We build wafer processing tools and need a load port for 300 mm FOUPs. It hangs on the tool's front wall, takes a pod from a person or an overhead hoist, and opens it to the tool's clean enclosure.

1. Pod: 25 wafers, 9 kg full. It seats on SEMI E57 pins at x ±115, y 80 and x 0, y -120 mm from the wafer axis, 900 ±10 mm over the floor.
2. The hoist sets the pod down 70 mm short of docked, with its axis at most 250 mm from the port's front.
3. Pod door (SEMI E47.1 and E62): 26 mm thick, its face 166 mm from the docked axis. Two latches, 129 mm either side of the middle and 166.5 mm above the seat, need a quarter turn and up to 1.7 N m each.
4. Tool wall (SEMI E63): frame 470 x 1350 mm. Nothing may reach more than 100 mm past the wall face.
5. Room air must not enter the tool, with the port open or shut.
6. Report every wafer, every empty slot and any wafer that sticks out. Pod open and counted within 15 s.
7. A hand caught between pod and frame must cut the docking push to under 20 N without software.
8. If power or air fails, the pod stays held down, and the door and everything that carries it stay put.
9. People lean on the shelf: 300 N near its front edge.
10. Supplies: 24 V DC, 8 A; dry air, 0.5 MPa. Hoist signals to SEMI E84.
11. Mass up to 70 kg.
12. Controls and air settings must be reached from the room side.
13. 400 a year. This is a premium product: reliability comes before price.
14. The maker is a machining and sheet-metal shop with its own assembly bench. It buys no casting or injection tools, and two fitters build each port.

---

**What pushes on what**

The pod's door meets the port's door at 166.5 mm above the seat. I allow 60 N there for squeezing the seal and suction cups. That force tries to tip the pod off its pins, push the port's door open and drive the dock back. It sizes most of the holding devices. The other cases are 1.7 N m on each latch and 300 N on the shelf.

**Keeping an empty pod on its pins**

Gravity alone is not enough. Without 25 wafers of about 0.13 kg the pod weighs some 57 N. About the front pin that resists with 57 N × 0.12 m = 6.8 N m, while the door tips it with 60 N × 0.1665 m = 10 N m.

So a T-headed clamp turns over a ledge in the pod's base, and a spring pulls it down. The spring's rate is about 18 N/mm. Compressed 10.2 mm on the ledge, it gives 185 N, or 22 N m. An air actuator only turns the clamp, while a cam lifts the head by 2.5 mm, which carries it 1.3 over the ledge. The hold therefore needs no air.

**Getting the pod's door out**

A door that backs straight off must travel 33 mm: 26 for the pod's door, 6.5 for the sealing rim and the 0.5 gap in front of it. It keeps the door upright, but it needs its own rails and blocks on the lift's carriage to take 60 N × 0.4 m = 24 N m. I hinge the door instead, on one shaft with two ball bearings, 400 mm below the door's middle.

It swings 8°. The pod door's lower front edge lies 243 mm above the axis and 23 in front of it, so it ends 243 sin 8° − 23 cos 8° = 11 mm behind the axis. The rim's back is at 10. At 7° the edge would still hit the rim. The price is that the pod door's top rises by 23²/(2 × 557) = 0.5 mm on the way out.

A 32 mm cylinder works on a 71 mm arm. Its weaker stroke, which opens the door, gives 302 N, or 21 N m. The stronger one shuts it with 402 N, or 28.5 N m. Against 24 from the pod's door and up to 2 from weight, that leaves 2.5 for friction and pressure loss; if they take more, the bore must grow.

**Two latches, one drive**

Two rotary actuators would have to be kept in step inside a door 52 mm deep. One flat cylinder slides a yoke that turns both keys through cranks. It gives 206 N each way. The lever is 20 mm at the ends of the turn, so each key gets 206 × 0.020 / 2 = 2.06 N m. A pressure reducer limits what a single jammed key can receive. Stop screws set the 90°.

**Counting on the way down**

An air-driven lift would need a separate scale and brake, and its speed would wander. Wafers 10 mm apart and 0.775 thick call for known position, so I use a 100 W servo with encoder and brake. A 2:1 belt lets the motor stand beside the screw and doubles the force: 0.32 N m × 2 × 2π / 0.010 m × 0.85 = 340 N, against about 120 N of moving weight with the pod's door. At 3000 rpm the 10 mm lead gives 250 mm/s over 370 mm.

The mapper is a hoop round the door. It rides on the same carriage and tips 3.6° about the same shaft, so it needs no lift of its own. One light beam passes 4 mm inside the wafers' edge, and a second passes 6 mm outside it to find wafers that stick out. The scan runs from 45 to 300 mm of drop, which covers all 25 slots.

**A lining that feels a hand**

The opening's lining is a loose frame on four springs of 4 N, with 2 mm of travel. Pushing it opens one of four switches in series with the docking valve's coil. The valve then fills both sides of the 16 mm cylinder. Only the rod's area still pushes: π/4 × 6² × 0.5 = 14 N.

**When air or power fails**

Spring-applied locks grip two cylinder rods. The dock's holds 180 N. The door's holds 600 N × 0.071 m = 42.6 N m, against 24 from the pod and under 2 from the shut door's weight, or about 6 from its weight when open. The lift's brake closes, and the clamp has its spring. The brake must hold 120 N × 0.010 m / (2π × 2) = 0.1 N m; its rating isn't specified yet.

**Keeping room air out**

The docked pod's flange stands 0.5 mm off the rim, and the tool's clean air flows out through that gap. The drives hang in front of a slot in the back plate. A fan in the pedestal's floor draws clean air through the slot and blows it out below. A moulded FKM lip seals the door's face to the pod's door.

**Plate, sheet and a few simple tools**

At 400 a year, without casting tools, the frame and back plate are milled from 6061 plate. The frame is 28 mm thick, with 44 mm rails at head and foot that meet the wall. It is pocketed from behind, and most large pockets have 10 mm corner radii for a stout cutter. The 12 mm back plate closes the pockets and carries rim, lift rails and screw, so these share one reference.

Covers, floor pan and control panel are 5052 sheet, cut by laser and bent. The lining's head and jambs share one extruded 6063 section. Seat pins and cam are hardened 440C, because they see rubbing contact. Only seal and cups need rubber moulds.

Two 12 mm brackets carry the shelf. Beside their windows the thinner strip is 12 × 19 mm. If someone leans right over one bracket, it takes the whole 300 N and half the weight of shelf and pod, some 400 N of shear. Half of it over 65 mm gives 18 MPa, and the overall moment adds about 9. The top screw that holds it to the frame sees some 1460 N.

**Bought parts**

Guides, ball screw, bearings, motor, drive, cylinders, valves, sensors and switchgear are bought. The controller board serves the hoist's E84 port through opto-couplers.

**Order of assembly**

1. Fit lenses, brackets and wiring to the frame, then close it with the back plate and its rails. Add the lining.
2. Mount carriage, screw, motor and belt. A spring sets the belt while the motor's screws are loose.
3. Build, pipe and leak-test the door on the bench. Hang door and mapper on the shaft, and fit the bracket to the carriage on two dowels.
4. Fit the shelf's base and dock drive, then the floor pan and the control panel, which is wired beforehand.
5. Fit the shelf's housing, the dock plate and last the pedestal's cover.

**Check against the brief**

1. Seat: met. Pins are at the given places, and jacks in the foot give 890 to 910 mm.
2. Set-down: met. Stroke 70 mm, axis 249 mm from the front.
3. Pod door: 166 mm is met. The torque isn't shown: 2.06 N m a key leaves 0.36 for losses, which have to be measured. If they are higher, the latch needs a larger cylinder.
4. Wall: met. Frame 470 x 1350 mm; the open door's top reaches 91 mm past the face.
5. Room air: to be tested; it relies on a slight overpressure in the tool.
6. Counting: the beams cover every slot. The motions add up to 6.5 s, and I estimate 10 s with waits. To be tested. A wafer out by less than 6 mm isn't reported; the buyer has yet to say if that will do.
7. Trapped hand: 14 N steady by calculation, once the lining is pushed. Whether a hand pushes it in every position, and how fast the push falls, are to be tested.
8. Failure: met by calculation for pod, dock and door, with the holds above; open for the lift until its brake is specified.
9. Shelf: the brackets stay under 30 MPa, even with the whole load over one of them. The 4 mm top, taken as a strip 150 wide over 332 mm, is at 62 MPa, and its edge is welded to a 100 mm deep skirt. Met by calculation; the welded edge is to be tested.
10. Supplies: met, under 7 A and 0.5 MPa. The E84 port is fitted; its signalling is to be tested with the firmware.
11. Mass: about 60 kg, estimated; to be weighed.
12. Access: met. The cover lifts off forward, and controls and throttles face the room.
13. Price: not costed. Reliability: not shown; the lives of screw, bearings and rolling band must be worked out, and a port run through them.
14. Tooling: met. Apart from bought units there are no castings or injection mouldings; an extrusion die, two rubber moulds and simple cutting dies remain. Two fitters per port is to be tried on the first build.

Weak spots I accept:
- The parked mapper's fingers pass the back plate with 5.9 mm, so a switch watches their position.
- The lift's bonded band of tubes and cables must be changed as a whole.

To change before release:
- The pod's door clears the rim by only 1 mm, which 0.3 mm of the swing cylinder's stroke uses up. The tolerances have to be added up, and the swing widened to suit.
- Like plugs on the controller are told apart by numbered sleeves, not keys. The docking valve's needs a key, as a swap could take its coil out of the lining's loop.
- Only the docked pod keeps hands out of the door's gap, yet nothing hard-wired stops door and lift from cycling without one. Both need a hard-wired interlock with the docked pod. This need is missed, and the model still lacks the interlock. Three things have to be worked out: a switch that only a docked pod closes, since the dock's own sensor also answers to an empty plate; a relay behind it that feeds the lift's drive and the solenoids of the door's cylinder and lock, while the dock's stay live; and a safe way for a fitter to move door and lift without a pod, or to shut a door that was left open.

design.py (build123d, millimetres) builds the pieces and their assembly, and ends with product, the parts list, where each made piece names the folder of its shop programs. Its other words: bodies: what moves as one, the first standing still; joins: how the copies of a body hold; joints: a tree, each at 0 in the pose drawn; stops: copies that meet at the end of a range; loops: pins that close a linkage; couples: gears, screws, belts and cables; followers: pushed along until they touch; springs: their two ends; order: each copy with the way it comes from, and how far; show: about six seconds of the product at work; stands: false if it is held, hung or bolted down; mounted: what a wall, door or bench holds; along: threaded on before the wire is fixed; part_of: the larger machine; carries: the load of its use; yearly: how many are made in a year; spec: the ratings, loads, sizes and flows of such a product; drives: what moves each axis; tools: tool points with their payload; unit: two parts of one bought reducer or screw; harnesses: wires and cables with their ends, holds and runs, cut to length. Part 1 of 13:

FILE: design.py
"""Load port for 300 mm wafer pods, with a swinging door and a wafer mapper.

x runs to the right, y toward the tool from the frame's front face, z up from the frame's foot."""

from collections import defaultdict, namedtuple
from math import ceil, cos, hypot, radians, tan

from build123d import *


# ---------------------------------------------------------------- Sizes

# Pod seat (SEMI E57, E15.1) and port door (SEMI E62)
LOAD_HEIGHT, FLOOR_GAP = 900, 37  # the port hangs on the tool with its foot clear of the floor
LOAD_Z = LOAD_HEIGHT - FLOOR_GAP
SEAT_PINS = [(-115, 80), (115, 80), (0, -120)]  # about the wafers' axis
SEAT_PIN_D, SEAT_PIN_H, SEAT_PIN_R, SEAT_PIN_BLEND = 12, 13, 15, 2
GROOVE_APEX, SEAT_PIN_TOUCH = 14.5, 3.5  # of the pod's 90 degree grooves, over the load plane, and the radius at which they bear on a pin
SEAT_PIN_STUD, SEAT_PIN_SHANK, SEAT_PIN_PILOT, SEAT_PIN_COLLAR, SEAT_PIN_FLATS, THREAD_RELIEF = 6, 14, (8, 4), 18, 16, (4.7, 1.5)
WAFER_COUNT, WAFER_PITCH, WAFER_T, WAFER_Z = 25, 10, 0.775, LOAD_Z + 44  # in the pod (SEMI E47.1), from the lowest one's underside
DOCK_STROKE, DOCKED_REACH = 70, 166
DOOR_Y, DOOR_Z = 33, LOAD_Z + 166.5
POD_Y = DOOR_Y - DOCKED_REACH - DOCK_STROKE
KEY_X, KEY_STEM, KEY_HEAD_L, KEY_HEAD_T, KEY_NECK = 129, 5, 13, 4, 5
CUP_SPOTS, CUP_D, CUP_SEAT_D, CUP_DEPTH = [(-70, 105), (70, -105)], 45, 46, 4
DOOR_PIN_D, DOOR_PIN_H, DOOR_PIN_FLANGE = 9, 11, 14
CUP_FLOOR, CUP_STRETCH, DOOR_PIN_SHOULDER = 1.5, 0.3, (10, 1.3)
DOOR_PIN_THREAD, DOOR_PIN_SHANK, SUCTION_BORE, SUCTION_HOLE = 8, 15, (3, 1.5), (1.5, -0.5)  # the last two: diameter and height

# Frame; its head and foot rails lie on the tool's wall (SEMI E63)
FRAME_W, FRAME_H, FRAME_T = 470, 1350, 28
WALL_Y, HEAD_RAIL_H, FOOT_RAIL_Z = 44, 48, (2, 48)
NOTCH_W, NOTCH_TOP, POCKET_R = 180, 30, 10
MOUNT_X, MOUNT_DEPTH = 200, 20  # M8 for the tool's clamps and for lifting eyes
JACK_X, JACK_D, JACK_L, JACK_THREAD = 125, 10, 130, 25  # wound out 27 to 47, they set the load height while the port is clamped on
RECESS_W, RECESS_TOP, RECESS_CHAMFER = 407, 1206, 11
OPENING_W, OPENING_Z = 326, (73, 758)
SIDE_POCKET_X, SIDE_POCKET_Z, FRAME_SKIN = (184, 228), (62, 836), 6
DUCT_W, DUCT_DEPTH, DUCT_R, ENTRY_Z, ENTRY_H = 8, 14, 3.5, 697, 38  # cables enter the left pocket, and run up the stiles and along the sill
DUCT_X, SILL_DUCT_Z = SIDE_POCKET_X[1] - DUCT_W / 2, SIDE_POCKET_Z[1] - DUCT_W / 2
HEAD_DUCT_Z, DUCT_CLIP_Z, SILL_CLIP_X = (1230, 1260), (862, 995, 1129), (-150, -50, 50, 150)  # from the left stile to the lamps' room; the clips that keep the wires in the ducts
FIBRE_DUCT_Z, FIBRE_BEND = 787.5, 40  # the lower fibre of the window's beam turns in a pocket, and passes between the left bracket's screws
LAMP_COUNT, LAMP_PITCH, LAMP_D, LAMP_Z = 9, 23, 16, 1259
LAMP_WALL, LAMP_WELL_D = 4, 19
LAMP_POCKET_W, LAMP_POCKET_Z, LAMP_POCKET_R = 380, (1229, 1286), 6
HATCH_W, HATCH_Y, HATCH_R = 260, (FRAME_SKIN, 25.5), 9  # the lamp board lifts out through the frame's top
HATCH_SEAT_W, HATCH_SEAT_Y, HATCH_SEAT_Z, HATCH_SEAT_R = 294, (3, HATCH_Y[1]), FRAME_H - 4, 3.5
CARRIER_T, CARRIER_W, CARRIER_Y, CARRIER_SCREW, LAMP_STANDOFF_L = 2, 286, (3.5, 25), (137, 11.5), 14
LAMP_BOARD_W, LAMP_BOARD_H, LAMP_BOARD_R, LAMP_BOARD_Z = 240, 34, 2, 1252
LAMP_BOARD_HOLES, BOARD_T = [(-112, 10), (112, 10), (-112, -11), (0, -11), (112, -11)], 1.6
LAMP_HEADER = (-90, -11)  # on the board's back
CLEAT_L, CLEAT_T, CLEAT_H, CLEAT_X, CLEAT_Z, CLEAT_PITCH = 48, 14, 12, 158, 1280, 32
FRAME_SCREW_X, FRAME_SCREW_Z, SILL_SCREW = 172.5, (90, 250, 410, 570, 730), (100, 815)
PLATE_DOWEL_X, PLATE_DOWEL_Z, DOWEL_DEPTH, EARTH_SPOT = 40, (61.5, 800), 9, (92, 55)

# Back plate
PLATE_T, PLATE_Z = 12, (50, 1289)
RIM_T, RIM_BOTTOM, RIM_R = 6.5, 853, 12  # the docked pod's flange stands 0.5 off the rim
WINDOW_W, WINDOW_H, WINDOW_R, WINDOW_CHAMFER = 376, 320, 26, 2
SLOT_W, SLOT_Z, SLOT_R = 128, (118, 658), 8
BEAM_Y, BEAM_L, BEAM_HEAD_W, BEAM_HEAD_L = 36, 348, 3, 14  # a fixed beam runs down the window's middle, in front of all that the lift moves
BEAM_GROOVE_W, BEAM_GROOVE_R, BEAM_GROOVE_Z = 3.1, 1.3, (725, 1250)  # for the beam, its heads and their fibres
BEAM_GROOVE_DEPTH = BEAM_Y + BEAM_HEAD_W / 2 - FRAME_T

# Stage
STAGE_W, STAGE_L, STAGE_Z, STAGE_BOW, STAGE_R = 371, 452, (743, 843), 600, 8
SKIRT_T, STAGE_TOP_T, STAGE_GAP, BASE_Z, BASE_T = 2, 4, 0.3, 748, 10
DECK_Z = BASE_Z + BASE_T
STAGE_HOLE_W, STAGE_HOLE_Y = 216, (-263, -51)  # always under the dock plate
BASE_HOLE_SPOT, GROMMET_SEAT_D = (-130, -168), 52
SEAT_DEPTH, SEAT_R, SEAT_PLAY = 1, 5, 0.05  # milled seats locate the rails and the brackets
SEAT_Z = DECK_Z - SEAT_DEPTH
BRACKET_X, BRACKET_T, BRACKET_L = 166, 12, 410
BRACKET_H = STAGE_Z[1] - STAGE_TOP_T - SEAT_Z
BRACKET_WINDOWS, BRACKET_WINDOW_Z = [(-190, -60), (-370, -220)], (20, 63)
BRACKET_SCREW_Z, BASE_SCREW_Y, TOP_SCREW_Y = (775, 800, 825), (-30, -150, -290, -390), (-30, -205, -380)
BRACKET_DOWEL_Z = [(low + high) / 2 for low, high in zip(BRACKET_SCREW_Z, BRACKET_SCREW_Z[1:])]

# Pinch frame: the chamfered lining of the recess, and its sill. It gives way to a hand that the pod or the dock plate traps, and so
# opens one of four switches. It comes off forward, and lays its springs and switches open.
PINCH_W, PINCH_EDGE_R = 11.5, 0.4
PINCH_T, PINCH_SKIRT, PINCH_TRAVEL, PINCH_GAP, PINCH_GAP_R = 16, 2, 2, 1.5, 3
LINK_T, LINK_EDGE, LINK_L, LINK_ARM, LINK_LINE = 2, 2.7, 54, 38, 7  # the plates and tabs on the bars' backs
LINK_SCREWS, GUIDE_ALONG, SWITCH_ALONG = (8, 32), 20, 48  # from a bar's end
JAMB_L, SILL_Z = RECESS_TOP - STAGE_Z[1] - LINK_T, STAGE_Z[1] - LINK_T
GUIDE_HOLE, GUIDE_POCKET, GUIDE_KEY_HOLE = 4.4, (6.6, 5.5), 3  # loose, so that the frame tips when one corner is pushed
SILL_GAP, PINCH_SWITCH_PITCH, PINCH_SWITCH_FOOT, PINCH_LUG, LEAD_POCKET_H = 0.5, 15, 2, (3, 5.5, 3.5), 24

# Shoulder screws: the shoulder and its length, the thread and its length, the head and its height, the key
Shoulder = namedtuple("Shoulder", "d length thread reach head_d head_h key")
GUIDE_SHOULDER = Shoulder(4, FRAME_T - PINCH_T, 3, 5, 6, 3, 2)
COVER_SHOULDER = Shoulder(5, 6, 4, 6.5, 9, 3.5, 2.5)

# Coil springs: outside, wire, active coils, fitted and free length
Spring = namedtuple("Spring", "d wire coils fitted free")
PINCH_COIL = Spring(6, 0.5, 5, FRAME_T - PINCH_T - LINK_T, 16)  # 4 N each
CLAMP_COIL = Spring(20, 2.5, 3.5, 20, 29)  # 165 N at rest, and 185 N on the pod's ledge: an empty pod stays seated under the docking load
BELT_COIL = Spring(9, 1.4, 8, 19, 26.5)  # 72 N in the belt's two runs, of which the motor's peak takes 67

# Air cylinders: width and ends of the barrel, bore and its ends, rod, piston's thickness, and the two ports along the axis
Barrel = namedtuple("Barrel", "w ends bore room rod piston ports")
DOCK_BARREL = Barrel(19, (-150, 0), 16, (-134, -49), 6, 10, (-144, -39))
SWING_BARREL = Barrel(45, (12, 66), 32, (29, 52), 16, 8, (24, 57))
MAPPER_BARREL = Barrel(19, (9, 85), 16, (30, 65), 6, 10, (16, 78))
LATCH_BARREL, LATCH_BARREL_T, OVAL_BORE = Barrel(40, (-81, 0), 20, (-66, -13), 10, 8, (-69, -20)), 26, 29  # with the area of a round 25
REED_D, REED_L, REED_RIB, REED_SINK, REED_PITCH, REED_RAIL = 4, 20, 2.4, 2.4, 6, 15  # switches in round grooves

# Rod locks. A spring clamps the rod both ways, wherever it stands, and air on a port of its own frees it: width, ends, port, and the newtons held
Lock = namedtuple("Lock", "w ends port holds")
DOCK_LOCK = Lock(28, (-33, 0), -16, 180)
SWING_LOCK = Lock(44, (66, 100), 74, 600)  # 42 N m on the door

# Ball guides: rail width, height, length, hole pitch and screw; block width, length, height and hole pitches
Guide = namedtuple("Guide", "w h length pitch screw sunk block_w block_l height across along")
DOCK_GUIDE = Guide(15, 10, 230, 40, 3, 4.5, 32, 43, 16, 25, 20)
LIFT_GUIDE = Guide(15, 12.5, 520, 60, 4, 5.3, 34, 57, 24, 26, 26)
YOKE_GUIDE = Guide(9, 6.5, 155, 40, 3, 3.5, 20, 29, 10, 15, 10)
GREASE_HOLE, NIPPLE_D, NIPPLE_L = 1.2, 6, 5

# Dock, about the wafers' axis
DOCK_W, DOCK_Y, DOCK_Z, DOCK_T, DOCK_BOW, DOCK_R = 251, (-154, 156), 845, 15, 505, 10
DOCK_POCKETS, DOCK_POCKET_DEPTH = [((-105, 105), (95, 142)), ((-105, -20), (-125, -68)), ((20, 105), (-125, -68))], 10
SEAT_PIN_FOOT, PIN_SEAT_DEPTH = LOAD_Z - DOCK_Z - DOCK_T, SEAT_PIN_PILOT[1] + 0.5
DOCK_RAIL_X, DOCK_RAIL_Y, DOCK_BLOCK_Y = 70, 43, (-38, 55)
SADDLE_W, SADDLE_Y, SADDLE_T, SADDLE_WINDOW = 210, (-60, 80), 10, (84, (-24, 52))
SADDLE_Z = SEAT_Z + DOCK_GUIDE.height
PUSH_Z = SADDLE_Z + SADDLE_T / 2
POST_D, POST_X, POST_Y, SPIGOT_D, SPIGOT_L = 16, 95, (-48, 70), 12, 2.5
POST_H, POST_SEAT_DEPTH, POST_SPOTS = DOCK_Z - SADDLE_Z - SADDLE_T, SPIGOT_L + 0.5, [(x, y) for x in (-POST_X, POST_X) for y in POST_Y]
JOINT_L, JOINT_THREAD, DOCK_CYLINDER_Y, LUG_T = 22, (6, 12), -92, 12
JOINT_Y, JOINT_NOTCH_W, JOINT_NOTCH_R = -42, 30, 6.5  # the floating joint lies in a notch in the saddle
MOUNT_W, MOUNT_H, MOUNT_PITCH, CYLINDER_NOSE = 40, 34, 29, 18
DAMPER_X, DAMPER_REACH, DAMPER_BLOCK_W, DAMPER_BLOCK_H, DAMPER_PITCH = 39, 12, 30, 29, 20
SEAT_SWITCHES, PRESENCE_SPOT = [(-70, 65), (70, 65), (0, -50)], (50, -20)
FLAG_T, FLAG_W, FLAG_REACH, FLAG_PITCH, FLAG_GAP, DOCK_FLAG_Y = 1, 20, 35, 11, 8, 10
FORK_PITCH, FORK_FOOT, FLAG_LAP = 19, 4, 2  # a flag cuts its beam only so far before the end of the stroke
FORK_OUTSET = FLAG_W / 2 - FLAG_LAP
TOWER_X, TOWER_Y, TOWER_W, TOWER_H, TOWER_T = (-142, -48), (-47, -38), 10, 36, 12  # fixed and moving end of the dock's lines
TOWER_FOOT, TOWER_SCREW_PITCH, TOWER_LINE_Z, TOWER_TIE = (34, 8), 24, (16, 23), (4, 31)  # the last: diameter and height of the hole for a tie
ROLL_Y, PLATE_TOWER_SPOT = -92, (40, 63)  # where their rolling bend begins; the tower from which the cables fan out under the dock plate
LINE_D, KEYHOLES = 4, {5: (4.8, 4), 4: (3.8, 3), 2.6: (2.5, 2)}  # by a line's diameter: the hole that nips it, and its mouth
SENSOR_TAIL, PLUG_D, PLUG_L, PLUG_GRIP, PLUG_OUTLET = 18, 10, 14, 6, (0, 18, 9)  # angled M8 plugs (IEC 61076-2-104)

# Pod clamp. Its spring draws the head down onto the pod's ledge, which may lie 1 higher or lower; the cam lifts it while it turns,
# and a sleeve in the spring stops it just above that.
POD_LEDGE_Z, CLAMP_SPARE, CLAMP_RISE = LOAD_Z + 5, 1.2, 2.5
CLAMP_HEAD_Z = POD_LEDGE_Z - CLAMP_SPARE
CLAMP_D, CLAMP_HEAD_L, CLAMP_HEAD_W, CLAMP_HEAD_T, CLAMP_ROOF, CLAMP_TAIL = 10, 22, 6, 3, 2.5, 5
CLAMP_CASE_D, CLAMP_CASE_BORE, CLAMP_CASE_H, CLAMP_PCD, ACTUATOR_FLANGE, PILOT_L, PILOT_SEAT = 60, 34, 37, 51, 4, 1.5, 2
CLAMP_BUSH_D, CLAMP_BUSH_L, CLAMP_BUSH_FLANGE, THRUST_D, THRUST_T, NEEDLE_D = 12, 12, 18, 24, 1, 2  # the bush's flange is as thick as the thrust rings
STOP_SLEEVE_D, STOP_SLEEVE_BORE, STOP_SLEEVE_NECK, STOP_SLEEVE_FLANGE, STOP_SLEEVE_GAP = 14.5, 10.2, 2, 1.5, CLAMP_RISE + 0.5
FOLLOWER_D, FOLLOWER_L, ROLLER_D, ROLLER_W, ROLLER_RACE = 4, 32, 10, 4, 6
CAM_BORE, CAM_FLANGE, CAM_SLOPE, CAM_CREST_R, CAM_ROOT_R = 23, 7, 20, 3, 2.5
CLAMP_TOP = DOCK_Z + PILOT_SEAT
SPRING_Z = CLAMP_TOP - 3 * THRUST_T - NEEDLE_D - CLAMP_COIL.fitted
FOLLOWER_Z = SPRING_Z - STOP_SLEEVE_FLANGE - STOP_SLEEVE_NECK - FOLLOWER_D / 2
ACTUATOR_Z = CLAMP_TOP - CLAMP_CASE_H - CAM_FLANGE
CAM_H = FOLLOWER_Z - ROLLER_D / 2 + CLAMP_RISE - ACTUATOR_Z
ACTUATOR_D, ACTUATOR_L, ACTUATOR_SWITCHES = 42, 29, (30, 14)  # the last: diameter and length of the switches' case
ACTUATOR_PORT_Y, ACTUATOR_PORT_PITCH, ACTUATOR_PORT_Z, ACTUATOR_SOCKET = 26, 12, -11, (23, 0, -36)
DRIVER_D, DRIVER_BORE, DRIVER_H, DRIVER_FLOOR, DRIVER_Z, DRIVER_SCREW_Z = 22, 16.5, 15, 6, ACTUATOR_Z + PILOT_SEAT, 3
DRIVER_SHAFT_D, DRIVER_FLAT, DRIVER_SCREW_L = 6, 2.5, 8
DRIVER_SLOT_W, DRIVER_SLOT_Z = FOLLOWER_D + 0.1, FOLLOWER_Z - DRIVER_Z - FOLLOWER_D / 2 - 1

# Pedestal
PEDESTAL_W, PEDESTAL_L, PEDESTAL_R = 364, 264, 30
PEDESTAL_T, RETURN_W, RETURN_Z, LIP_W, LIP_L = 2, 20, (55, 735), 280, 22
COVER_PIN_X, COVER_PIN_Z, COVER_PIN_DEPTH, COVER_PIN_HOLE, LIP_SCREW = 169.5, 160, 10, 5.3, (100, -277)
HOOK_Z, HOOK_SEAT_D, HOOK_SUNK, HOOK_HOLE, COVER_LIFT = 640, 5.1, 3.5, 10, 4  # the cover hangs in two keyholes, and is lifted so far to come off
LIP_Z, PEDESTAL_H = BASE_Z, BASE_Z - COVER_LIFT - 0.5
LIP_ROOM_W, LIP_ROOM_Y = LIP_W + 12, (-PEDESTAL_L - LIP_L - 12, 8 - PEDESTAL_L)  # a pocket under the stage, into which the lip rises
PAN_T, PAN_Z, PAN_GAP, PAN_FLANGE, PAN_SCREW_X, PAN_SCREW_Z, PAN_SET = 3, 31, 3, 28, (-140, 0, 140), 12, 3
FAN_SPOT, FAN_W, FAN_H, FAN_PITCH, GRILLE_D, GRILLE_SLOT, GRILLE_PITCH = (0, -60), 80, 25, 71.5, 76, 5, 8
SUPPLY_SPOT, SUPPLY_W, SUPPLY_H, SUPPLY_T, SUPPLY_FOOT, SUPPLY_SCREW = (-60, -195), 100, 78, 2, 20, (42, 12)  # the upright for the four sockets
AIR_INLET_SPOT, POWER_INLET_SPOT, INLET_HOLE = (18, 27), (-18, 27), 16.3  # along it and over the pan
HOIST_SHELL, HOST_SHELL = (-20, 47), (30, 25)  # D shells of 25 and 9 poles: along the bracket, and between their 4-40 screw locks
SHELL_Z, SHELL_FLANGE, SHELL_CUT_OUT, LOCK_HOLE, LOCK_THREAD = 64, 1, (5, 11), 3.1, (2.84, 0.635)  # the cut-out is so much shorter than that, and so high
LOCK_AF, LOCK_L, LOCK_STUB, LOCK_NUT_T = 4.75, 5, 8, 1.6
CABLE_WAY_X, CABLE_WAY_Y = (70, 130), -160  # the tool's lines are laid into this notch in the pan
COVER_SWITCH_SPOT, COVER_SWITCH_PITCH = (40, -246), 22
PANEL_W, PANEL_T, PANEL_Y, PANEL_FLANGE, PANEL_SCREW = 320, 2, -117, 22, (140, -130)
PANEL_HOLES = [(-130, 705), (58, 70)]  # to the frame and the lift's sensors; to the fan and the frame's earth
SERVICE_X, SERVICE_Z = 88, [(60, 143), (60, 356)]  # notches: on the left to a jack; on the right to the other, the belt, the motor and the lowered nut
GROMMET_HOLE, GROMMET_BORE, GROMMET_D, GROMMET_LIP = 40, 30, 45, 3
TRUNKING_X, TRUNKING_Z, TRUNKING_W, TRUNKING_L = 40, (485, 175), 40, 120
CONTROLLER_W, CONTROLLER_H, CONTROLLER_R, CONTROLLER_SPOT, CONTROLLER_HOLES, STANDOFF_L = 160, 140, 3, (50, 665), (146, 126), 10
SERVO_DRIVE_SPOT, SERVO_DRIVE_PITCH, SERVO_DRIVE_FOOT = (115, 490), 108, 3
DRIVE_SOCKETS, DRIVE_SOCKET_Z = {"supply": (-29, -58, 16), "encoder": (-12.5, -58, 13), "motor": (22, -58, 31), "link": (20, 52, 21)}, 23  # mouth and width
DIN_L, DIN_Z, DIN_SCREW_X = 160, 330, 70  # EN 60715 top-hat rail 35 x 7.5
BREAKER_X, RELAY_X, TERMINAL_X, TERMINAL_W, TERMINAL_COUNT, EARTH_COUNT = -45, -20, 0, 5.2, 9, 3
REGULATOR_SPOT, REGULATOR_W, REGULATOR_HOLES, REGULATOR_ELBOW = (-115, 265), 40, [(-14, 12), (14, 12)], (27, 22)
SHUT_OFF_SPOT, SHUT_OFF_L, SHUT_OFF_PITCH, SHUT_OFF_FOOT = (REGULATOR_SPOT[0] - REGULATOR_ELBOW[0], 185), 48, 62, 3
MANIFOLD_SPOT, MANIFOLD_L, MANIFOLD_H, MANIFOLD_T, MANIFOLD_HOLES = (-101, 430), 102, 56, 30, [(-45, 22.5), (45, -22.5)]
VALVE_COUNT, VALVE_PITCH, VALVE_H, VALVE_SCREW_PITCH = 7, 12, 24, 41
PORT_PITCH, PASSAGE_D, GALLERY_D, GALLERY_DEPTH, GALLERY_THREAD, OUTLET_DEPTHS = 7, 2.5, 6, 7, (7, 10), (14, 24.5)
VALVE_X = [(k - (VALVE_COUNT - 1) / 2) * VALVE_PITCH for k in range(VALVE_COUNT)]
SUPPLY_ELBOW = (18, 10)  # its mouth, from its stub's axis and from the manifold
THROTTLE_SPOT, THROTTLE_PLATE_W, THROTTLE_PLATE_H, PILLAR_PITCH, PILLAR_L, PILLAR_THREAD = (-76, 567), 160, 30, 148, 40, (4, 6)
THROTTLE_PITCH, THROTTLE_STAGGER, THROTTLE_L, THROTTLE_DEPTH, THROTTLE_NECK = 12, 6, 40, 12, (6, 7)  # they lie behind their plate, with the needles to the front
EJECTOR_H, EJECTOR_PITCH = 24, 20

# Connectors of the controller, about its middle
HEADER_X, HEADER_Y, PLUGGED_H = 73, 63, {"XH": 10, "PH": 8, "VH": 17, "MC": 18, "PHD": 9}
HEADERS = {
    **{f"valve {k + 1}": (12 * k - 60, -HEADER_Y) for k in range(VALVE_COUNT)},
    **{name: (x, -HEADER_Y) for name, x in (("relay", 26), ("power", 43), ("pressure", 58))},
    **{f"placement {k + 1}": (11 * k - 56, HEADER_Y) for k in range(len(SEAT_SWITCHES))},
    **{name: (x, HEADER_Y) for name, x in (("presence", -22), ("clamp", -8), ("dock 1", 6), ("dock 2", 18), ("pinch", 40))},
    **{name: (-HEADER_X, y) for name, y in (("vacuum", -49), ("door", -34), ("carriage", -14), ("lift 1", 6), ("lift 2", 18), ("lamps", 35), ("window", 51))},
    **{name: (HEADER_X, y) for name, y in (("fan", -50), ("servo", -32), ("hoist", 16), ("host", 47))},
}
# Plugs of one series and pin count have one pin-out, so that no lead fits where it would do harm. Those not named here are JST XH.
HEADER_SERIES = defaultdict(lambda: "XH", {f"valve {k + 1}": "PH" for k in range(VALVE_COUNT)}, fan="PH", host="PH", relay="VH", pinch="VH", power="MC", hoist="PHD")
SENSOR, LAMP_LINK = ["+24V", "GND"], ["+5V", "GND", "LAMP_DATA", "SCK", "LAMP_LATCH"]
SOLENOIDS = [f"{valve}_{end}" for valve in ("EJECTOR", "LATCH", "SWING", "MAPPER", "CLAMP", "DOCK", "LOCK") for end in "AB"]  # LOCK_A frees the dock's rod, LOCK_B the door's
# The hoist's socket, by the pins of SEMI E84. Each side switches a line on by sinking its current.
HANDOFF_IN = {14: "VALID", 15: "CS_0", 16: "CS_1", 18: "TR_REQ", 19: "BUSY", 20: "COMPT", 21: "CONT"}
HANDOFF_OUT = {1: "L_REQ", 2: "U_REQ", 4: "READY", 7: "HO_AVBL", 8: "ES"}
HOIST_PLUS, HOIST_MINUS, HOIST_COMMON = 23, 24, 25
HOIST = {**HANDOFF_IN, **HANDOFF_OUT, HOIST_PLUS: "HOIST_24V", HOIST_MINUS: "POWER_COM", HOIST_COMMON: "SIGNAL_COM"}
CONNECTORS = {
    **{f"valve {k + 1}": [SOLENOIDS[2 * k], "SAFE_24V", SOLENOIDS[2 * k + 1]] for k in range(VALVE_COUNT)},
    "valve 6": ["DOCK_A", "PINCH_CLEAR", "SAFE_24V", "DOCK_B"],
    **{f"placement {k + 1}": ["+24V", f"PLACED_{k + 1}"] for k in range(len(SEAT_SWITCHES))},
    "pressure": [*SENSOR, "PRESSURE"],
    "relay": ["+24V", "STOP_CLOSED", "STOP_LOOP_A", "STOP_LOOP_B"],
    "fan": ["+24V", "GND"],
    "pinch": ["SAFE_24V", "PINCH_CLEAR"],
    "presence": [*SENSOR, "PRESENT"],
    "clamp": [*SENSOR, "CLAMPED", "UNCLAMPED"],
    "dock 1": [*SENSOR, "UNDOCKED"],
    "dock 2": [*SENSOR, "DOCKED"],
    "vacuum": [*SENSOR, "VACUUM"],
    "door": [*SENSOR, "LATCHED", "UNLATCHED"],
    "carriage": [*SENSOR, "MAPPER_OUT", "MAPPER_IN", "DOOR_OPEN", "DOOR_SHUT", "NO_PROTRUSION", "NO_WAFER"],
    "lift 1": [*SENSOR, "LIFT_UP"],
    "lift 2": [*SENSOR, "LIFT_DOWN"],
    "lamps": LAMP_LINK,
    "window": [*SENSOR, "WINDOW_CLEAR"],
    "servo": ["SAFE_24V", "SERVO_ON", "LIFT_PULSES", "SERVO_READY", "GND", "SERVO_TXD", "SERVO_RXD"],
    "host": ["HOST_TXD", "HOST_RXD", "GND", "STOP_LOOP_A", "STOP_LOOP_B"],
}
REFERENCES = {name: f"J{k + 1}" for k, name in enumerate(["power", "programmer", *CONNECTORS, "hoist"])}

# Sensor boards: one in the door and one on the carriage gather the switches' leads into one cable each
SENSOR_BOARD_W, SENSOR_BOARD_H, SENSOR_BOARD_R, SENSOR_BOARD_PITCH, SENSOR_BOARD_LIFT = 52, 30, 2, 44, 4
SENSOR_SOCKETS = [(x, y) for y in (9.5, -9.5) for x in (12, 0, -12)]  # round the trunk's, which is in the middle
DOOR_BOARD_SPOT, CARRIAGE_BOARD_SPOT = (154, -62), (42, 684)

# Lift
LIFT_STROKE, OVERTRAVEL = 370, 2  # the servo stops so far short of each buffer
LIFT_RANGE = (-LIFT_STROKE - OVERTRAVEL, OVERTRAVEL)
LIFT_RAIL_X, LIFT_RAIL_Z, LIFT_BLOCK_Z = 90, 491, (641.5, 709.5)
CARRIAGE_W, CARRIAGE_H, CARRIAGE_T, CARRIAGE_Z = 220, 125, 12, 613
CARRIAGE_BACK = FRAME_T - LIFT_GUIDE.height
CARRIAGE_Y = CARRIAGE_BACK - CARRIAGE_T
HOSE_HOLE_D, HOSE_HOLE_Z, DOOR_BUNDLE_D, FIBRE_HOLE_D, FIBRE_HOLE = 20, 649, 10.5, 5, (16, 651)  # through the carriage and the pivot bracket
UNION_SPOT, UNION_PLATE, UNION_FOOT, UNION_T, UNION_SCREW = (-71, 716), (34, 82), 20, 2, (13, 20)  # the bracket on which the door's lines part from the loop's
UNION_REACH, UNION_PITCH, UNION_L, UNION_HOLE, DOOR_SOCKET_Z = 64, 17, 28, 8.2, (-11, 8)
SCREW_X, SCREW_D, SCREW_LEAD, NUT_D, NUT_L, NUT_FLANGE, NUT_PCD = 138, 12, 10, 24, 30, 10, 32
NUT_FOOT_X, NUT_FOOT_T, NUT_SCREW_X, NUT_SCREW_Z = 60, 12, (66, 90), (620, 636)
BUFFER_T, HOUSING_W, HOUSING_NOSE, HOUSING_PITCH, LOWER_HOUSING_H, UPPER_HOUSING_H = 6, 44, 15, 33, 26, 20
LOWER_HOUSING_Z = CARRIAGE_Z + LIFT_RANGE[0] - NUT_FLANGE - BUFFER_T - LOWER_HOUSING_H
UPPER_HOUSING_Z = CARRIAGE_Z + LIFT_RANGE[1] + NUT_L + BUFFER_T
TOP_SEAT_DEPTH = 10
TOP_BEARING_Z = UPPER_HOUSING_Z + UPPER_HOUSING_H - TOP_SEAT_DEPTH + 1
MOTOR_PLATE_T, MOTOR_PCD, BELT_CENTRES, BELT_TAKE_UP, PULLEY_DROP = 6, 46, 67, 4, 12
MOTOR_PLATE_HOLES, SPACER_BORE, BUFFER_BORE = (32, 18), 8.1, 14
MOTOR_W, MOTOR_PILOT, MOTOR_PLATE_W, MOTOR_PLATE_Y, MOTOR_PLATE_BORE = 40, 30, 46, (-BELT_CENTRES - 25, 18), 18
TENSIONER_W, TENSIONER_L, TENSIONER_H, TENSIONER_Y, TENSIONER_PITCH = 24, 16, 14, -25, 17
PLUNGER_D, PLUNGER_L, PLUNGER_HEAD_D, PLUNGER_HEAD_T, SPRING_SEAT_D = 6, 25, 10, 4, 9.5
PLUNGER_Y = MOTOR_W / 2 - BELT_CENTRES + PLUNGER_HEAD_T
TENSIONER_SEAT = PLUNGER_Y + BELT_COIL.fitted - TENSIONER_Y + TENSIONER_L / 2
SCREW_PULLEY_D, SCREW_TEETH, MOTOR_PULLEY_D, MOTOR_TEETH = 37.4, 40, 18.3, 20  # 3 mm pitch
SCREW_END_D, MOTOR_SHAFT_D, FEATHER_W, FEATHER_L, FEATHER_SUNK, KEYWAY_DEPTH = 6, 8, 2, 12, 1.2, 1  # parallel keys (DIN 6885 A)
COMB_Z, COMB_T, COMB_H, COMB_W, COMB_SCREW_PITCH = 606, 14, 18, 92, 84
LOOP_TUBES = ["vacuum", "latch A", "latch B", "swing A", "swing B", "mapper A", "mapper B", "swing lock"]
LOOP_LINES = dict.fromkeys(LOOP_TUBES, 4) | {"door": 4, "carriage": 5, "earth": 2.6}
COMB_X, LINE_PITCH = -108, 7  # eight tubes, two cables and an earth lead hang side by side
LOOP_X = {name: COMB_X + LINE_PITCH * (k - len(LOOP_LINES) // 2) for k, name in enumerate(LOOP_LINES)}
BAND_W, BAND_T = 44, 5  # where they roll they are bonded into a flat band
BAND_CLAMP_Z, BAND_CLAMP_W, BAND_CLAMP_H, BAND_JAW, BAND_SCREW_PITCH = (508, 620), 68, 12, 4, 58  # on the panel and on the carriage
BAND_CLAMP_T = BAND_T + 2 * BAND_JAW
LOOP_SLACK = 80  # left in the loop at the foot of the stroke
LOOP_Z = BAND_CLAMP_Z[1] - (BAND_CLAMP_H + LIFT_STROKE + LOOP_SLACK) / 2
LOOP_SLOT_W, LOOP_SLOT_H, LOOP_SLOT_Z, EDGING = 90, 20, 640, 2  # they cross the panel in an edged slot
LINER_W, LINER_Z, LINER_T = 94, (149, 501), 4  # the band rolls on a liner that hides the panel's nuts
LINER_SCREW_PITCH, LINER_SCREW_END = (30, 80), 9
TONGUE_X, TONGUE_Z, TONGUE_T, TONGUE_SCREW_X = (-38, 48), (-158, 11), 2, 42  # a tongue on the carriage keeps it off the rail
TONGUE_LIP, TONGUE_BEND, TONGUE_R = 15, 45, 5  # its end is bent away from the band
AMPLIFIER_Z, AMPLIFIER_PITCH, AMPLIFIER_FOOT, BEAM_AMPLIFIER_SPOT = 721, 56, 4, (-124, 705)
FIBRE_PORTS, FIBRE_PORT_Z = (14, 18), 24  # each side of an amplifier's middle

# Pivot and door arm. The axis lies under the pod's mouth, so that the top of the pod's door rises less than 0.5 on its way out.
PIVOT_Y, PIVOT_Z, SWING = 30, DOOR_Z - 400, 8  # swung so far, a pod door of 26 (SEMI E47.1) passes behind the rim
HUB_W, HUB_H, ARM_W = 78, 38, 38
ARM_Y, NOSE_R, NOSE_TOP, ARM_ROOT_R = (14, 46), 13.5, 13, 11  # the hub reaches forward into the slot
ARM_Z, ARM_BEVEL = (-79.5, 310), (12, 25)
ARM_PIN, ARM_PIN_D, CLEVIS_W, CLEVIS_R = (24, -71), 8, 22, 5.5
CLEVIS_FLOOR, CLEVIS_Z = ARM_PIN[0] + 12.5, (ARM_Z[0] - 10, ARM_PIN[1] + 15)
ARM_DUCT_W, ARM_DUCT_DEPTH, ARM_DUCT_R, ARM_DUCT_Z, ARM_OUTLET_DEPTH, ARM_OUTLET_Z = 18, 14, 6, (15, 288), 10, (263, 288)
ARM_SCREW_X, ARM_SCREW_Z, DOOR_DOWEL_SPOTS = 13.5, (-100, -143), [(0, -97), (14, -150.5)]
DISTANCE_TUBE_D, DISTANCE_TUBE_BORE, DISTANCE_TUBE_LEAD_IN, SLEEVE_BORE = 14.5, 12.1, 0.3, 15
SHAFT_D, SHIM_D, SHIM_T, CHEEK_T, CHEEK_REACH, CHEEK_R, PIVOT_BASE_T, PIVOT_BASE_H = 12, 15, 1, 8, 14, 10, 11, 55
SHAFT_RECESS = 0.3  # the shaft ends short of the outer bearings, so that its end screws clamp the inner rings to the left cheek
CHEEK_X = HUB_W / 2 + SHIM_T
LEVER_X = CHEEK_X + CHEEK_T + SHIM_T
PIVOT_BASE_Y = (CARRIAGE_BACK - PIVOT_Y, CARRIAGE_BACK - PIVOT_Y + PIVOT_BASE_T)
PIVOT_BASE_Z = (CARRIAGE_Z - PIVOT_Z, CARRIAGE_Z - PIVOT_Z + PIVOT_BASE_H)
PIVOT_SCREW_X, PIVOT_SCREW_Z, PIVOT_DOWEL_X, HANGER_SCREW_Z = 27, (623, 660), 41, (621, 635, 649)
ANCHOR_Y, ANCHOR_D, ANCHOR_DROP, SWING_EYE_W, HANGER_HEEL = -90, 10, 18, 18, 26
ANCHOR_SPACER_D, ANCHOR_SPACER_BORE, SIDE_PLAY = 14, 10.2, 0.1
ANCHOR_Z = PIVOT_Z + ARM_PIN[1]
BUSH_WALL, PIN_PLAY, PIN_L, ANCHOR_CLIP, ROD_CLIP = 1, 0.04, 120, 8, 5

# Door, about the middle of its face
DOOR_W, DOOR_H, DOOR_R = 370, 314, 23
FACE_T, BODY_T, EAR_T, LEDGE_T = 8, 12, 3, 6
BODY_BACK = FACE_T + BODY_T
EAR_W, EAR_Z = 20, 172.5
PAD_W, PAD_H, PAD_T, PAD_R = 16, 8, 1, 1.5
SEAL_W, SEAL_H, SEAL_R, SEAL_GROOVE, SEAL_PROUD = 361, 303, 18.5, 5, 1.3
SEAL_RELIEF, SEAL_SLOT, SEAL_DEPTH, SEAL_FOOT, SEAL_LIP, SEAL_TIP = 1, 2, 3, 2.3, 0.7, 0.3
SEAL_INSET = (SEAL_GROOVE - SEAL_SLOT) / 2
DOOR_COVER_W, CREASE_Z, COVER_SLOPE = 345, -65.5, 7
COVER_T, DOOR_COVER_BACK, DOOR_COVER_SCREW, CREASE_RELIEF = 1.5, 52, (135, 15.7), 1
DOOR_COVER_RIM, DOOR_COVER_SIDE = FACE_T + EAR_T + 0.3, FACE_T + LEDGE_T + 0.3
BODY_WINDOWS = [((-154, 154), (30, 138)), ((-154, -35), (-138, -88)), ((35, 154), (-138, -88))]
BODY_W, BODY_H, BODY_WINDOW_R = DOOR_COVER_W - 2 * COVER_T - 1, DOOR_H - 2 * COVER_T, 8
VACUUM_DUCT_X, VACUUM_DUCT_W, VACUUM_DUCT_Z = 146, 6, (-110, 50)
FACE_SCREW_SPOTS = [(162, 140), (162, -140), (110, 18), (45, 145), (45, -145)]  # and mirrored
KEY_SHAFT_D, KEY_COLLAR_D, KEY_FLATS, KEY_THREAD, KEY_END = 6, 8, 4.5, 4, 34.5
KEY_SEAT_DEPTH, KEY_PILOT, KEY_PILOT_SEAT = 10, 2, 2.2  # the front one of each pair of 626 bearings stands out of the body, and locates the face panel
CRANK_BOSS_D, CRANK_BOSS, CRANK_T, CRANK_W, CRANK_PAD, YOKE_DROP, LATCH_PIN_D, LATCH_PIN_L = 10, 4, 7, 13, (8, 1.5), 20, 6, 12
CRANK_Y, CRANK_H = FACE_T + KEY_SEAT_DEPTH, CRANK_BOSS + CRANK_T
KEY_FLATS_Y, KEY_THREAD_Y = (CRANK_Y - 0.5, CRANK_Y + CRANK_H - 1), CRANK_Y + CRANK_H + 0.3
KEY_SHOULDER, COLLAR_BORE, COLLAR_HOLE, COLLAR_SEAT, COLLAR_L = 0.3, 8.4, 10.5, (15, 4), 5.6
YOKE_STROKE, CRANK_ANGLE = 2 * YOKE_DROP, 135
CRANK_R = hypot(YOKE_DROP, YOKE_STROKE / 2)
YOKE_Y = BODY_BACK + YOKE_GUIDE.height
YOKE_L, YOKE_H, YOKE_T, YOKE_BLOCK_X, YOKE_TAB, YOKE_LOBE, YOKE_LUG = 282, 24, 6, 40, (-11, -45), 9, (16, 33)
YOKE_SLOT_END, YOKE_SLOT_R = 7.5, 4.5
LATCH_CYLINDER_X, LATCH_CYLINDER_HOLES = -64, [(-74, 10), (-7, -10)]
STOP_Z, STOP_T, STOP_H, STOP_L, STOP_PITCH, STOP_SCREW_L = 8, 9, 18, 28, 18, 12
STOP_X = (YOKE_LUG[0] + YOKE_STROKE - STOP_T) / 2 + STOP_SCREW_L
COUPLING_AF, COUPLING_L, COUPLING_THREAD_L, COUPLING_BORE_L, COUPLING_PORT = 19, 16, 8.9, 13.5, 11.5
RING_GROOVE_D, RING_GROOVE_W, RING_GROOVE_DEPTH = 12.8, 2, 1.15  # for an O-ring 11 x 1.5
TEE_SPOT, TEE_ARM, TEE_T, TEE_HOLES = (93, -68), 16, 10, [(-8, 8), (8, 8)]
DOOR_CLIP_SPOTS, FACE_CLIP_SPOTS = [(-30, -48), (35, -48), (95, -52)], [(100, 105), (20, 105)]

# Mapper, about the pivot; parked, it leans back, and its fingers pass the back plate with 5.9
MAPPER_LEAN, MAPPER_TILT, MAP_START, MAP_END = 1.5, 3.6, 45, 300
MAPPER_W, MAPPER_H, HEAD_T, BAR_W, BAR_T, BAR_Y = 400, 584.5, 10, 8, 15, 43
HEAD_RELIEF_W, HEAD_RELIEF, HEAD_BEVEL = 189, 2.5, 5
TIE_Z, LEVER_END, CROSS_ROD_Z, KNUCKLE_X = 212, -99, -89, 36
LEVER_NOSE, LEVER_ROOT = (-15, 10, 13), (32, 20)  # a corner of the lobe round the bearing, and where it meets the bar, each with its radius
CROSS_ROD_D, KNUCKLE_W, ROD_THREAD = 6, 12, (107, 123)  # ISO 6432, 16 x 25: the eye's hole and width, and the drawn-in rod's thread from the eye
KNUCKLE_L, KNUCKLE_THREAD, STOP_COLLAR_D, STOP_COLLAR_T = 30, 14, 16, 5
PARK_PRESS, PARK_OVERTRAVEL = 0.6, 2  # the parked lever pushes its switch in so far, twice what closes it: it opens when the fingers have moved 1.9
PARK_SWITCH_L, PARK_TIP, PARK_NOSE = 34, (3, 3), (17, 29)  # the barrel; the plunger's diameter and reach; the bracket's nose, from the lever
PARK_BRACKET_W, PARK_BRACKET_FOOT, PARK_SCREW_Z = 14, 10, (-7, -19)  # the last from the carriage's lower edge

TIE_L = MAPPER_W / 2 - LEVER_X - 2 * BAR_W
GUSSET_T, GUSSET_OUTLINE = 2, [(41.5, -16), (57, -16), (200, 206), (200, 220), (73, 220), (41.5, 176)]
GUSSET_STUDS, BAR_SCREW_PITCH, TIE_DOWEL_PITCH = [(53, 80), (53, 170), (85, TIE_Z), (175, TIE_Z)], 7, 10.5
FINGER_X, FINGER_W, FINGER_T = 107, 15, 6
FINGER_REACH, BEAM_REACH, FIBRE_THREAD, FINGER_SCREW_PITCH = 42, (39, 29), 3, 8  # one beam maps, and one finds wafers that stand out 6
FIBRE_CLIP_Z, GUSSET_CLIPS, GUSSET_CLIP_TURN = (50, 180, 310), [(95, 85), (137, 141)], 37  # on the uprights, and on the gussets

# Earth bonds: leads from the earth terminals to the dock plate and the carriage, and from there to the door and the mapper
LUG_SHEET, LUG_END, BOND_WASHER_T = 1, (0, 18, 2.5), 0.5
DOCK_BOND_SPOT, LEVER_BOND_Z = (72, -2), -50
CARRIAGE_BONDS = [(-40, 674, 90), (-42, 702, 0), (-40, 636, 180)]  # across, up, and the lug's turn
FACE_BONDS, BODY_BONDS = [(-85, -112, -90), (-100, -112, 90)], [(-100, -147, 90)]

# What holds the wiring: screwed mounts for cable ties on milled pieces, slots for them in sheet, and low clips for single light lines
TIE_MOUNT_W, TIE_MOUNT_H, TIE_MOUNT_FOOT, TIE_MOUNT_SCREW = 8, 5, 3, 7
TIE_SLOT, TIE_BRIDGE = (2.5, 5), 5
CLIP_BORE, CLIP_RISE, DUCT_CLIP_BORE, DUCT_CLIP_RISE, FIBRE_CLIP_BORE = 4.6, 3.5, 4.2, 4.5, 2.2
PANEL_TIES = {  # across, up, and the turn of the bundle from upright
    "host": (143, 588, 130),
    "drive 1": (68.5, 530, 180),
    "drive 2": (68.5, 420, 180),
    "rail": (64, 275, 160),
    "duct": (5, 94, 88),
    "sockets": (-50, 109, 75),
    "inlet": (-70, 55, -90),
    "supply": (-10, 62, -70),
    "cover switch": (25, 58, 0),
    "fan": (76, 118, 180),
    "fan plug": (76, 195, 180),
    "fan top": (56, 562, -30),
    "fan lead 1": (82, 385, -160),
    "fan lead 2": (78, 262, 180),
    "frame earth": (52, 103, 0),
    "earth": (12, 560, 60),
    "dock earth top": (24, 572, 50),
    "pressure top": (42, 568, -40),
    "dock earth": (-46, 642, 0),
    "earth top": (-44, 590, 50),
    "swing lock": (-77, 586, 10),
    "dock lock": (-56, 532, 0),
    "frame": (-72, 716, 90),
    "lift": (-78, 690, 80),
    "vacuum": (-92, 586, 100),
    "pressure": (-52, 386, 120),
}
VALVE_TIES, TIE_STRIP = (62, 18, -18), 10  # along a strip at the foot of the throttle plate

# Standard parts
PITCH = {2.5: 0.45, 3: 0.5, 4: 0.7, 5: 0.8, 6: 1, 7: 1, 8: 1.25, 10: 1.5}
NOSE_THREAD, FINE_M8 = (16, 1.5), (8, 1)  # ISO 6432 cylinder of 16 bore; sensors and dampers
CLEARANCE = {2.5: 2.9, 3: 3.4, 4: 4.5, 5: 5.5, 6: 6.6, 10: 11}
COUNTERBORE = {2.5: 5, 3: 6, 4: 8, 5: 10, 6: 11}
CAP_HEAD = {2.5: (4.5, 2), 3: (5.5, 2.5), 4: (7, 3), 5: (8.5, 4), 6: (10, 5)}  # diameter, key
SCREW_STANDARD = {"Cap": "ISO4762", "Button": "ISO7380", "Countersunk": "ISO10642", "Set": "ISO4026", "Hexagon": "ISO4017"}
PATCHED = "thread lock screw"  # with a polyamide patch (DIN 267-28)
BEARINGS = {"608": (8, 12.5, 22, 7), "626": (6, 10.2, 19, 6), "686": (6, 8.2, 13, 5), "6801": (12, 14.9, 21, 5)}  # bore, inner ring, outside, width
SHOULDER_BORES = {"608": 16, "626": 16, "6801": 18}
CLIPS = {5: (11, 0.7), 8: (16, 1)}  # by groove: outside, thickness
CLINCH = {3: (4.2, 6.3, 1.5), 4: (5.4, 7.9, 2)}  # shank, body, height
PRESS, BEARING_PRESS = 0.02, 0.01  # holes for dowels and for pressed bearings are reamed or bored so much under size
GROUND_PIN = {4: 4.008, 6: 6.008, 8: 8.01}  # hardened pins (ISO 8734) in the middle of m6, which grips the rollers' inner rings
SLIP, LEAD_IN = 0.05, 0.5  # pilots and stems are so much under size; chamfer on bores and shaft ends
PUSH_FIT = 0.03  # shafts that are pushed home by hand are so much under size
DOWEL_FLOAT = 0.5  # a dowel's slot leaves it so much each way, along the line to its mate
PUSH_IN_L, PORT_DEPTH, PORT_THREAD = 15, 4, (5, 5.6)

# ---------------------------------------------------------------- Features

UP, DOWN, FRONT, BACK, LEFT, RIGHT = (0, 0, 1), (0, 0, -1), (0, -1, 0), (0, 1, 0), (-1, 0, 0), (1, 0, 0)
SIDES = (-1, 1)
CUT = Mode.SUBTRACT
STANDING, HANGING = (Align.CENTER, Align.CENTER, Align.MIN), (Align.CENTER, Align.CENTER, Align.MAX)


def facing(way, *points, on=Pos()):
    """Places at the points, with z pointing that way."""
    return [on * Plane(p, BACK if way[0] else RIGHT, way).location for p in points]


def spots(places, points, z=0):
    """The points (x, y), at height z, on each of the places."""
    return [place * Pos(x, y, z) for place in places for x, y in points]


def grid(across, along=0):
    """Two or four points about the middle."""
    return sorted({(i * across / 2, k * along / 2) for i in SIDES for k in SIDES})


def bolt_circle(diameter):
    return grid(diameter * cos(radians(45)), diameter * cos(radians(45)))


def span(size):
    """From and to: a single size lies about zero."""
    return sorted(size) if isinstance(size, tuple) else (-size / 2, size / 2)


def prism(outline, along, size, mode=Mode.ADD, at=Pos()):
    """Extrudes an outline of corners (u, v) or (u, v, radius) along X (y, z), Y (x, z) or Z (x, y)."""
    start, end = span(size)
    plane, way = {"X": (Plane.YZ.offset(start), RIGHT), "Y": (Plane.XZ.offset(-start), BACK), "Z": (Plane.XY.offset(start), UP)}[along]
    with BuildSketch() as section:
        Polygon(*[corner[:2] for corner in outline], align=None)
        for u, v, radius in (corner for corner in outline if len(corner) > 2 and corner[2]):
            fillet(section.vertices().sort_by_distance((u, v, 0))[0], radius)
    extrude(at * (plane * section.sketch), end - start, dir=heading(at, way), mode=mode)


def block(x, y, z, r=0, along="Z", mode=Mode.ADD):
    """A block or pocket, with its edges along one axis rounded to r."""
    u, v, size = {"X": (y, z, x), "Y": (x, z, y), "Z": (x, y, z)}[along]
    (u0, u1), (v0, v1) = span(u), span(v)
    prism([(u0, v0, r), (u1, v0, r), (u1, v1, r), (u0, v1, r)], along, size, mode)


def folded(line, thickness):
    """The section of a bent sheet. line is one face, with the inside radius at each bend; the metal lies to its left."""
    corners = [Vector(*corner[:2]) for corner in line]
    ways = [(b - a).normalized() for a, b in zip(corners, corners[1:])]
    near, far = [], []
    for given, corner, a, b in zip(line, corners, ways[:1] + ways, ways + ways[-1:]):
        other = corner + Vector(-(a + b).Y, (a + b).X) * thickness / (1 + a.dot(b))
        radii = sorted((given[2], given[2] + thickness), reverse=a.cross(b).Z > 0) if len(given) > 2 else (0, 0)
        near.append((corner.X, corner.Y, radii[0]))
        far.append((other.X, other.Y, radii[1]))
    return near + far[::-1]


def turned(*profile):
    """Revolves corners (radius, z) about z."""
    with BuildSketch(Plane.XZ) as section:
        Polygon(*profile, align=None)
    revolve(section.sketch, Axis.Z)


def disc(d, z, mode=Mode.ADD, at=(Pos(),)):
    """A cylinder along the z of each place."""
    start, end = span(z)
    with Locations(*[place * Pos(0, 0, start) for place in at]):
        Cylinder(d / 2, end - start, align=STANDING, mode=mode)


def hexagon(across_flats, z, mode=Mode.ADD):
    start, end = span(z)
    with BuildSketch(Plane.XY.offset(start)) as section:
        RegularPolygon(across_flats / 2, 6, major_radius=False)
    extrude(section.sketch, end - start, mode=mode)


def drill(d, depth, places):
    disc(d, (-depth, 0), CUT, places)


def tap(d, depth, places):
    """Tapped holes, with the core drilled two pitches deeper."""
    drill(d, depth, places)
    drill(d - PITCH[d], depth + 2 * PITCH[d], places)


def lead_in(d, places, size=LEAD_IN):
    """Chamfers the mouths of bores."""
    with Locations(*places):
        Cone(d / 2, d / 2 + size, size, align=HANGING, mode=CUT)


def seat(d, depth, places):
    """A bore with a lead-in."""
    drill(d, depth, places)
    lead_in(d, places)


def spigot(d, z, lead=LEAD_IN):
    """A cylinder from z[0] to z[1], where it has a lead-in."""
    root, end = z
    turned((0, root), (d / 2, root), (d / 2, end + (lead if end < root else -lead)), (d / 2 - lead, end), (0, end))


def round_roots(piece, *levels):
    """Rounds the inner corner of the shoulder at each level, so that it doesn't crack in hardening or under load."""
    circles = piece.edges().filter_by(GeomType.CIRCLE).sort_by(SortBy.RADIUS)
    fillet([next(edge for edge in circles if abs(edge.center().Z - z) < PRESS) for z in levels], LEAD_IN)


def clear_for(piece, *sets):
    """Clearance holes, with their counterbores or countersinks, for the screws that pass through a piece."""
    for screws in sets:
        places, hole = piece.local(screws.faces), CLEARANCE[screws.d]
        drill(hole, screws.grip, places)
        if screws.sunk:
            drill(COUNTERBORE[screws.d], screws.sunk, places)
        if screws.head == "Countersunk":
            lead_in(hole, places, 1.12 * screws.d - hole / 2)


def tap_for(piece, *sets, through=0):
    """Tapped holes for the screws that end in a piece: blind, or through a wall of that thickness."""
    for screws in sets:
        places = piece.local(screws.mouths)
        if through:
            drill(screws.d, through, places)
        else:
            tap(screws.d, screws.tap_depth, places)


def ream_for(piece, *sets):
    """Press fits for the dowels that stand in a piece."""
    for dowels in sets:
        drill(dowels.d - PRESS, dowels.depth, piece.local(dowels.faces))


def slot_and_hole(piece, dowels):
    """The mouths of the slot for the first of two dowels, with x along it, and of the hole for the second."""
    slot, hole = piece.local(dowels.mouths[:2])
    return Plane(slot.position, hole.position - slot.position, heading(slot)).location, hole


def locate_by_slot(piece, dowels):
    """Push fits for two dowels: a hole places the piece, and a slot that points at it keeps it from turning"""
    slot, hole = slot_and_hole(piece, dowels)
    drill(dowels.d, dowels.room, [hole])
    with BuildSketch(slot) as section:
        SlotCenterToCenter(2 * DOWEL_FLOAT, dowels.d)
    extrude(section.sketch, dowels.room, dir=heading(slot, DOWN), mode=CUT)


def heading(place, way=UP):
    """Where a direction of that place points."""
    return (place * Pos(*way)).position - place.position


def lying(way, along, *points, on=Pos()):
    """Places on a face that looks that way, with y along a bundle."""
    return [on * Plane(p, Vector(along).cross(Vector(way)), way).location for p in points]


def aim(start, end):
    """A place at start whose z points to end."""
    return Plane(start, RIGHT, end - start).location


# ---------------------------------------------------------------- Places

PLACES, BODIES = defaultdict(list), defaultdict(list)


class Placed(list):
    """Copies of a piece on one body: their names, and their places in the product."""

    def __init__(self, piece, body, *places):
        super().__init__(f"{piece}-{len(PLACES[piece]) + k + 1}" for k in range(len(places)))
        self.body, self.places, self.at = body, places, places[0]
        PLACES[piece] += places
        BODIES[body] += self

    def local(self, places):
        """Places of the product, seen from the first copy."""
        return [self.at.inverse() * place for place in places]


class Screws(Placed):
    """Screws that enter at faces, lie sunk below them, and find their thread grip further in."""

    def __init__(self, head, d, length, body, faces, grip, sunk=0, kind="screw"):
        super().__init__(f"{head} {kind} M{d}x{length}", body, *[face * Pos(0, 0, -sunk) for face in faces])
        self.head, self.d, self.length, self.faces, self.grip, self.sunk = head, d, length, faces, grip, sunk
        self.mouths = [face * Pos(0, 0, -grip) for face in faces]
        self.tap_depth = round(length + sunk - grip + 2 * PITCH[d], 1)


class ShoulderScrews(Placed):
    """Screws whose shoulders seat on the mouths of their threads."""

    def __init__(self, piece, size, mouths):
        super().__init__(piece, "frame", *mouths)
        self.d, self.length, self.mouths, self.sunk = size.thread, size.length + size.reach, mouths, 0
        self.tap_depth = size.reach + 2 * PITCH[size.thread]


class Dowels(Placed):
    """Dowels that are pressed so deep into faces; a piece that they locate has its holes at mouths."""

    def __init__(self, d, length, faces, depth, body="frame"):
        super().__init__(f"Dowel {d}x{length}", body, *[face * Pos(0, 0, -depth) for face in faces])
        self.d, self.faces, self.depth, self.room = d, faces, depth, length - depth + 1
        self.mouths = [face * Rot(180, 0, 0) for face in faces]
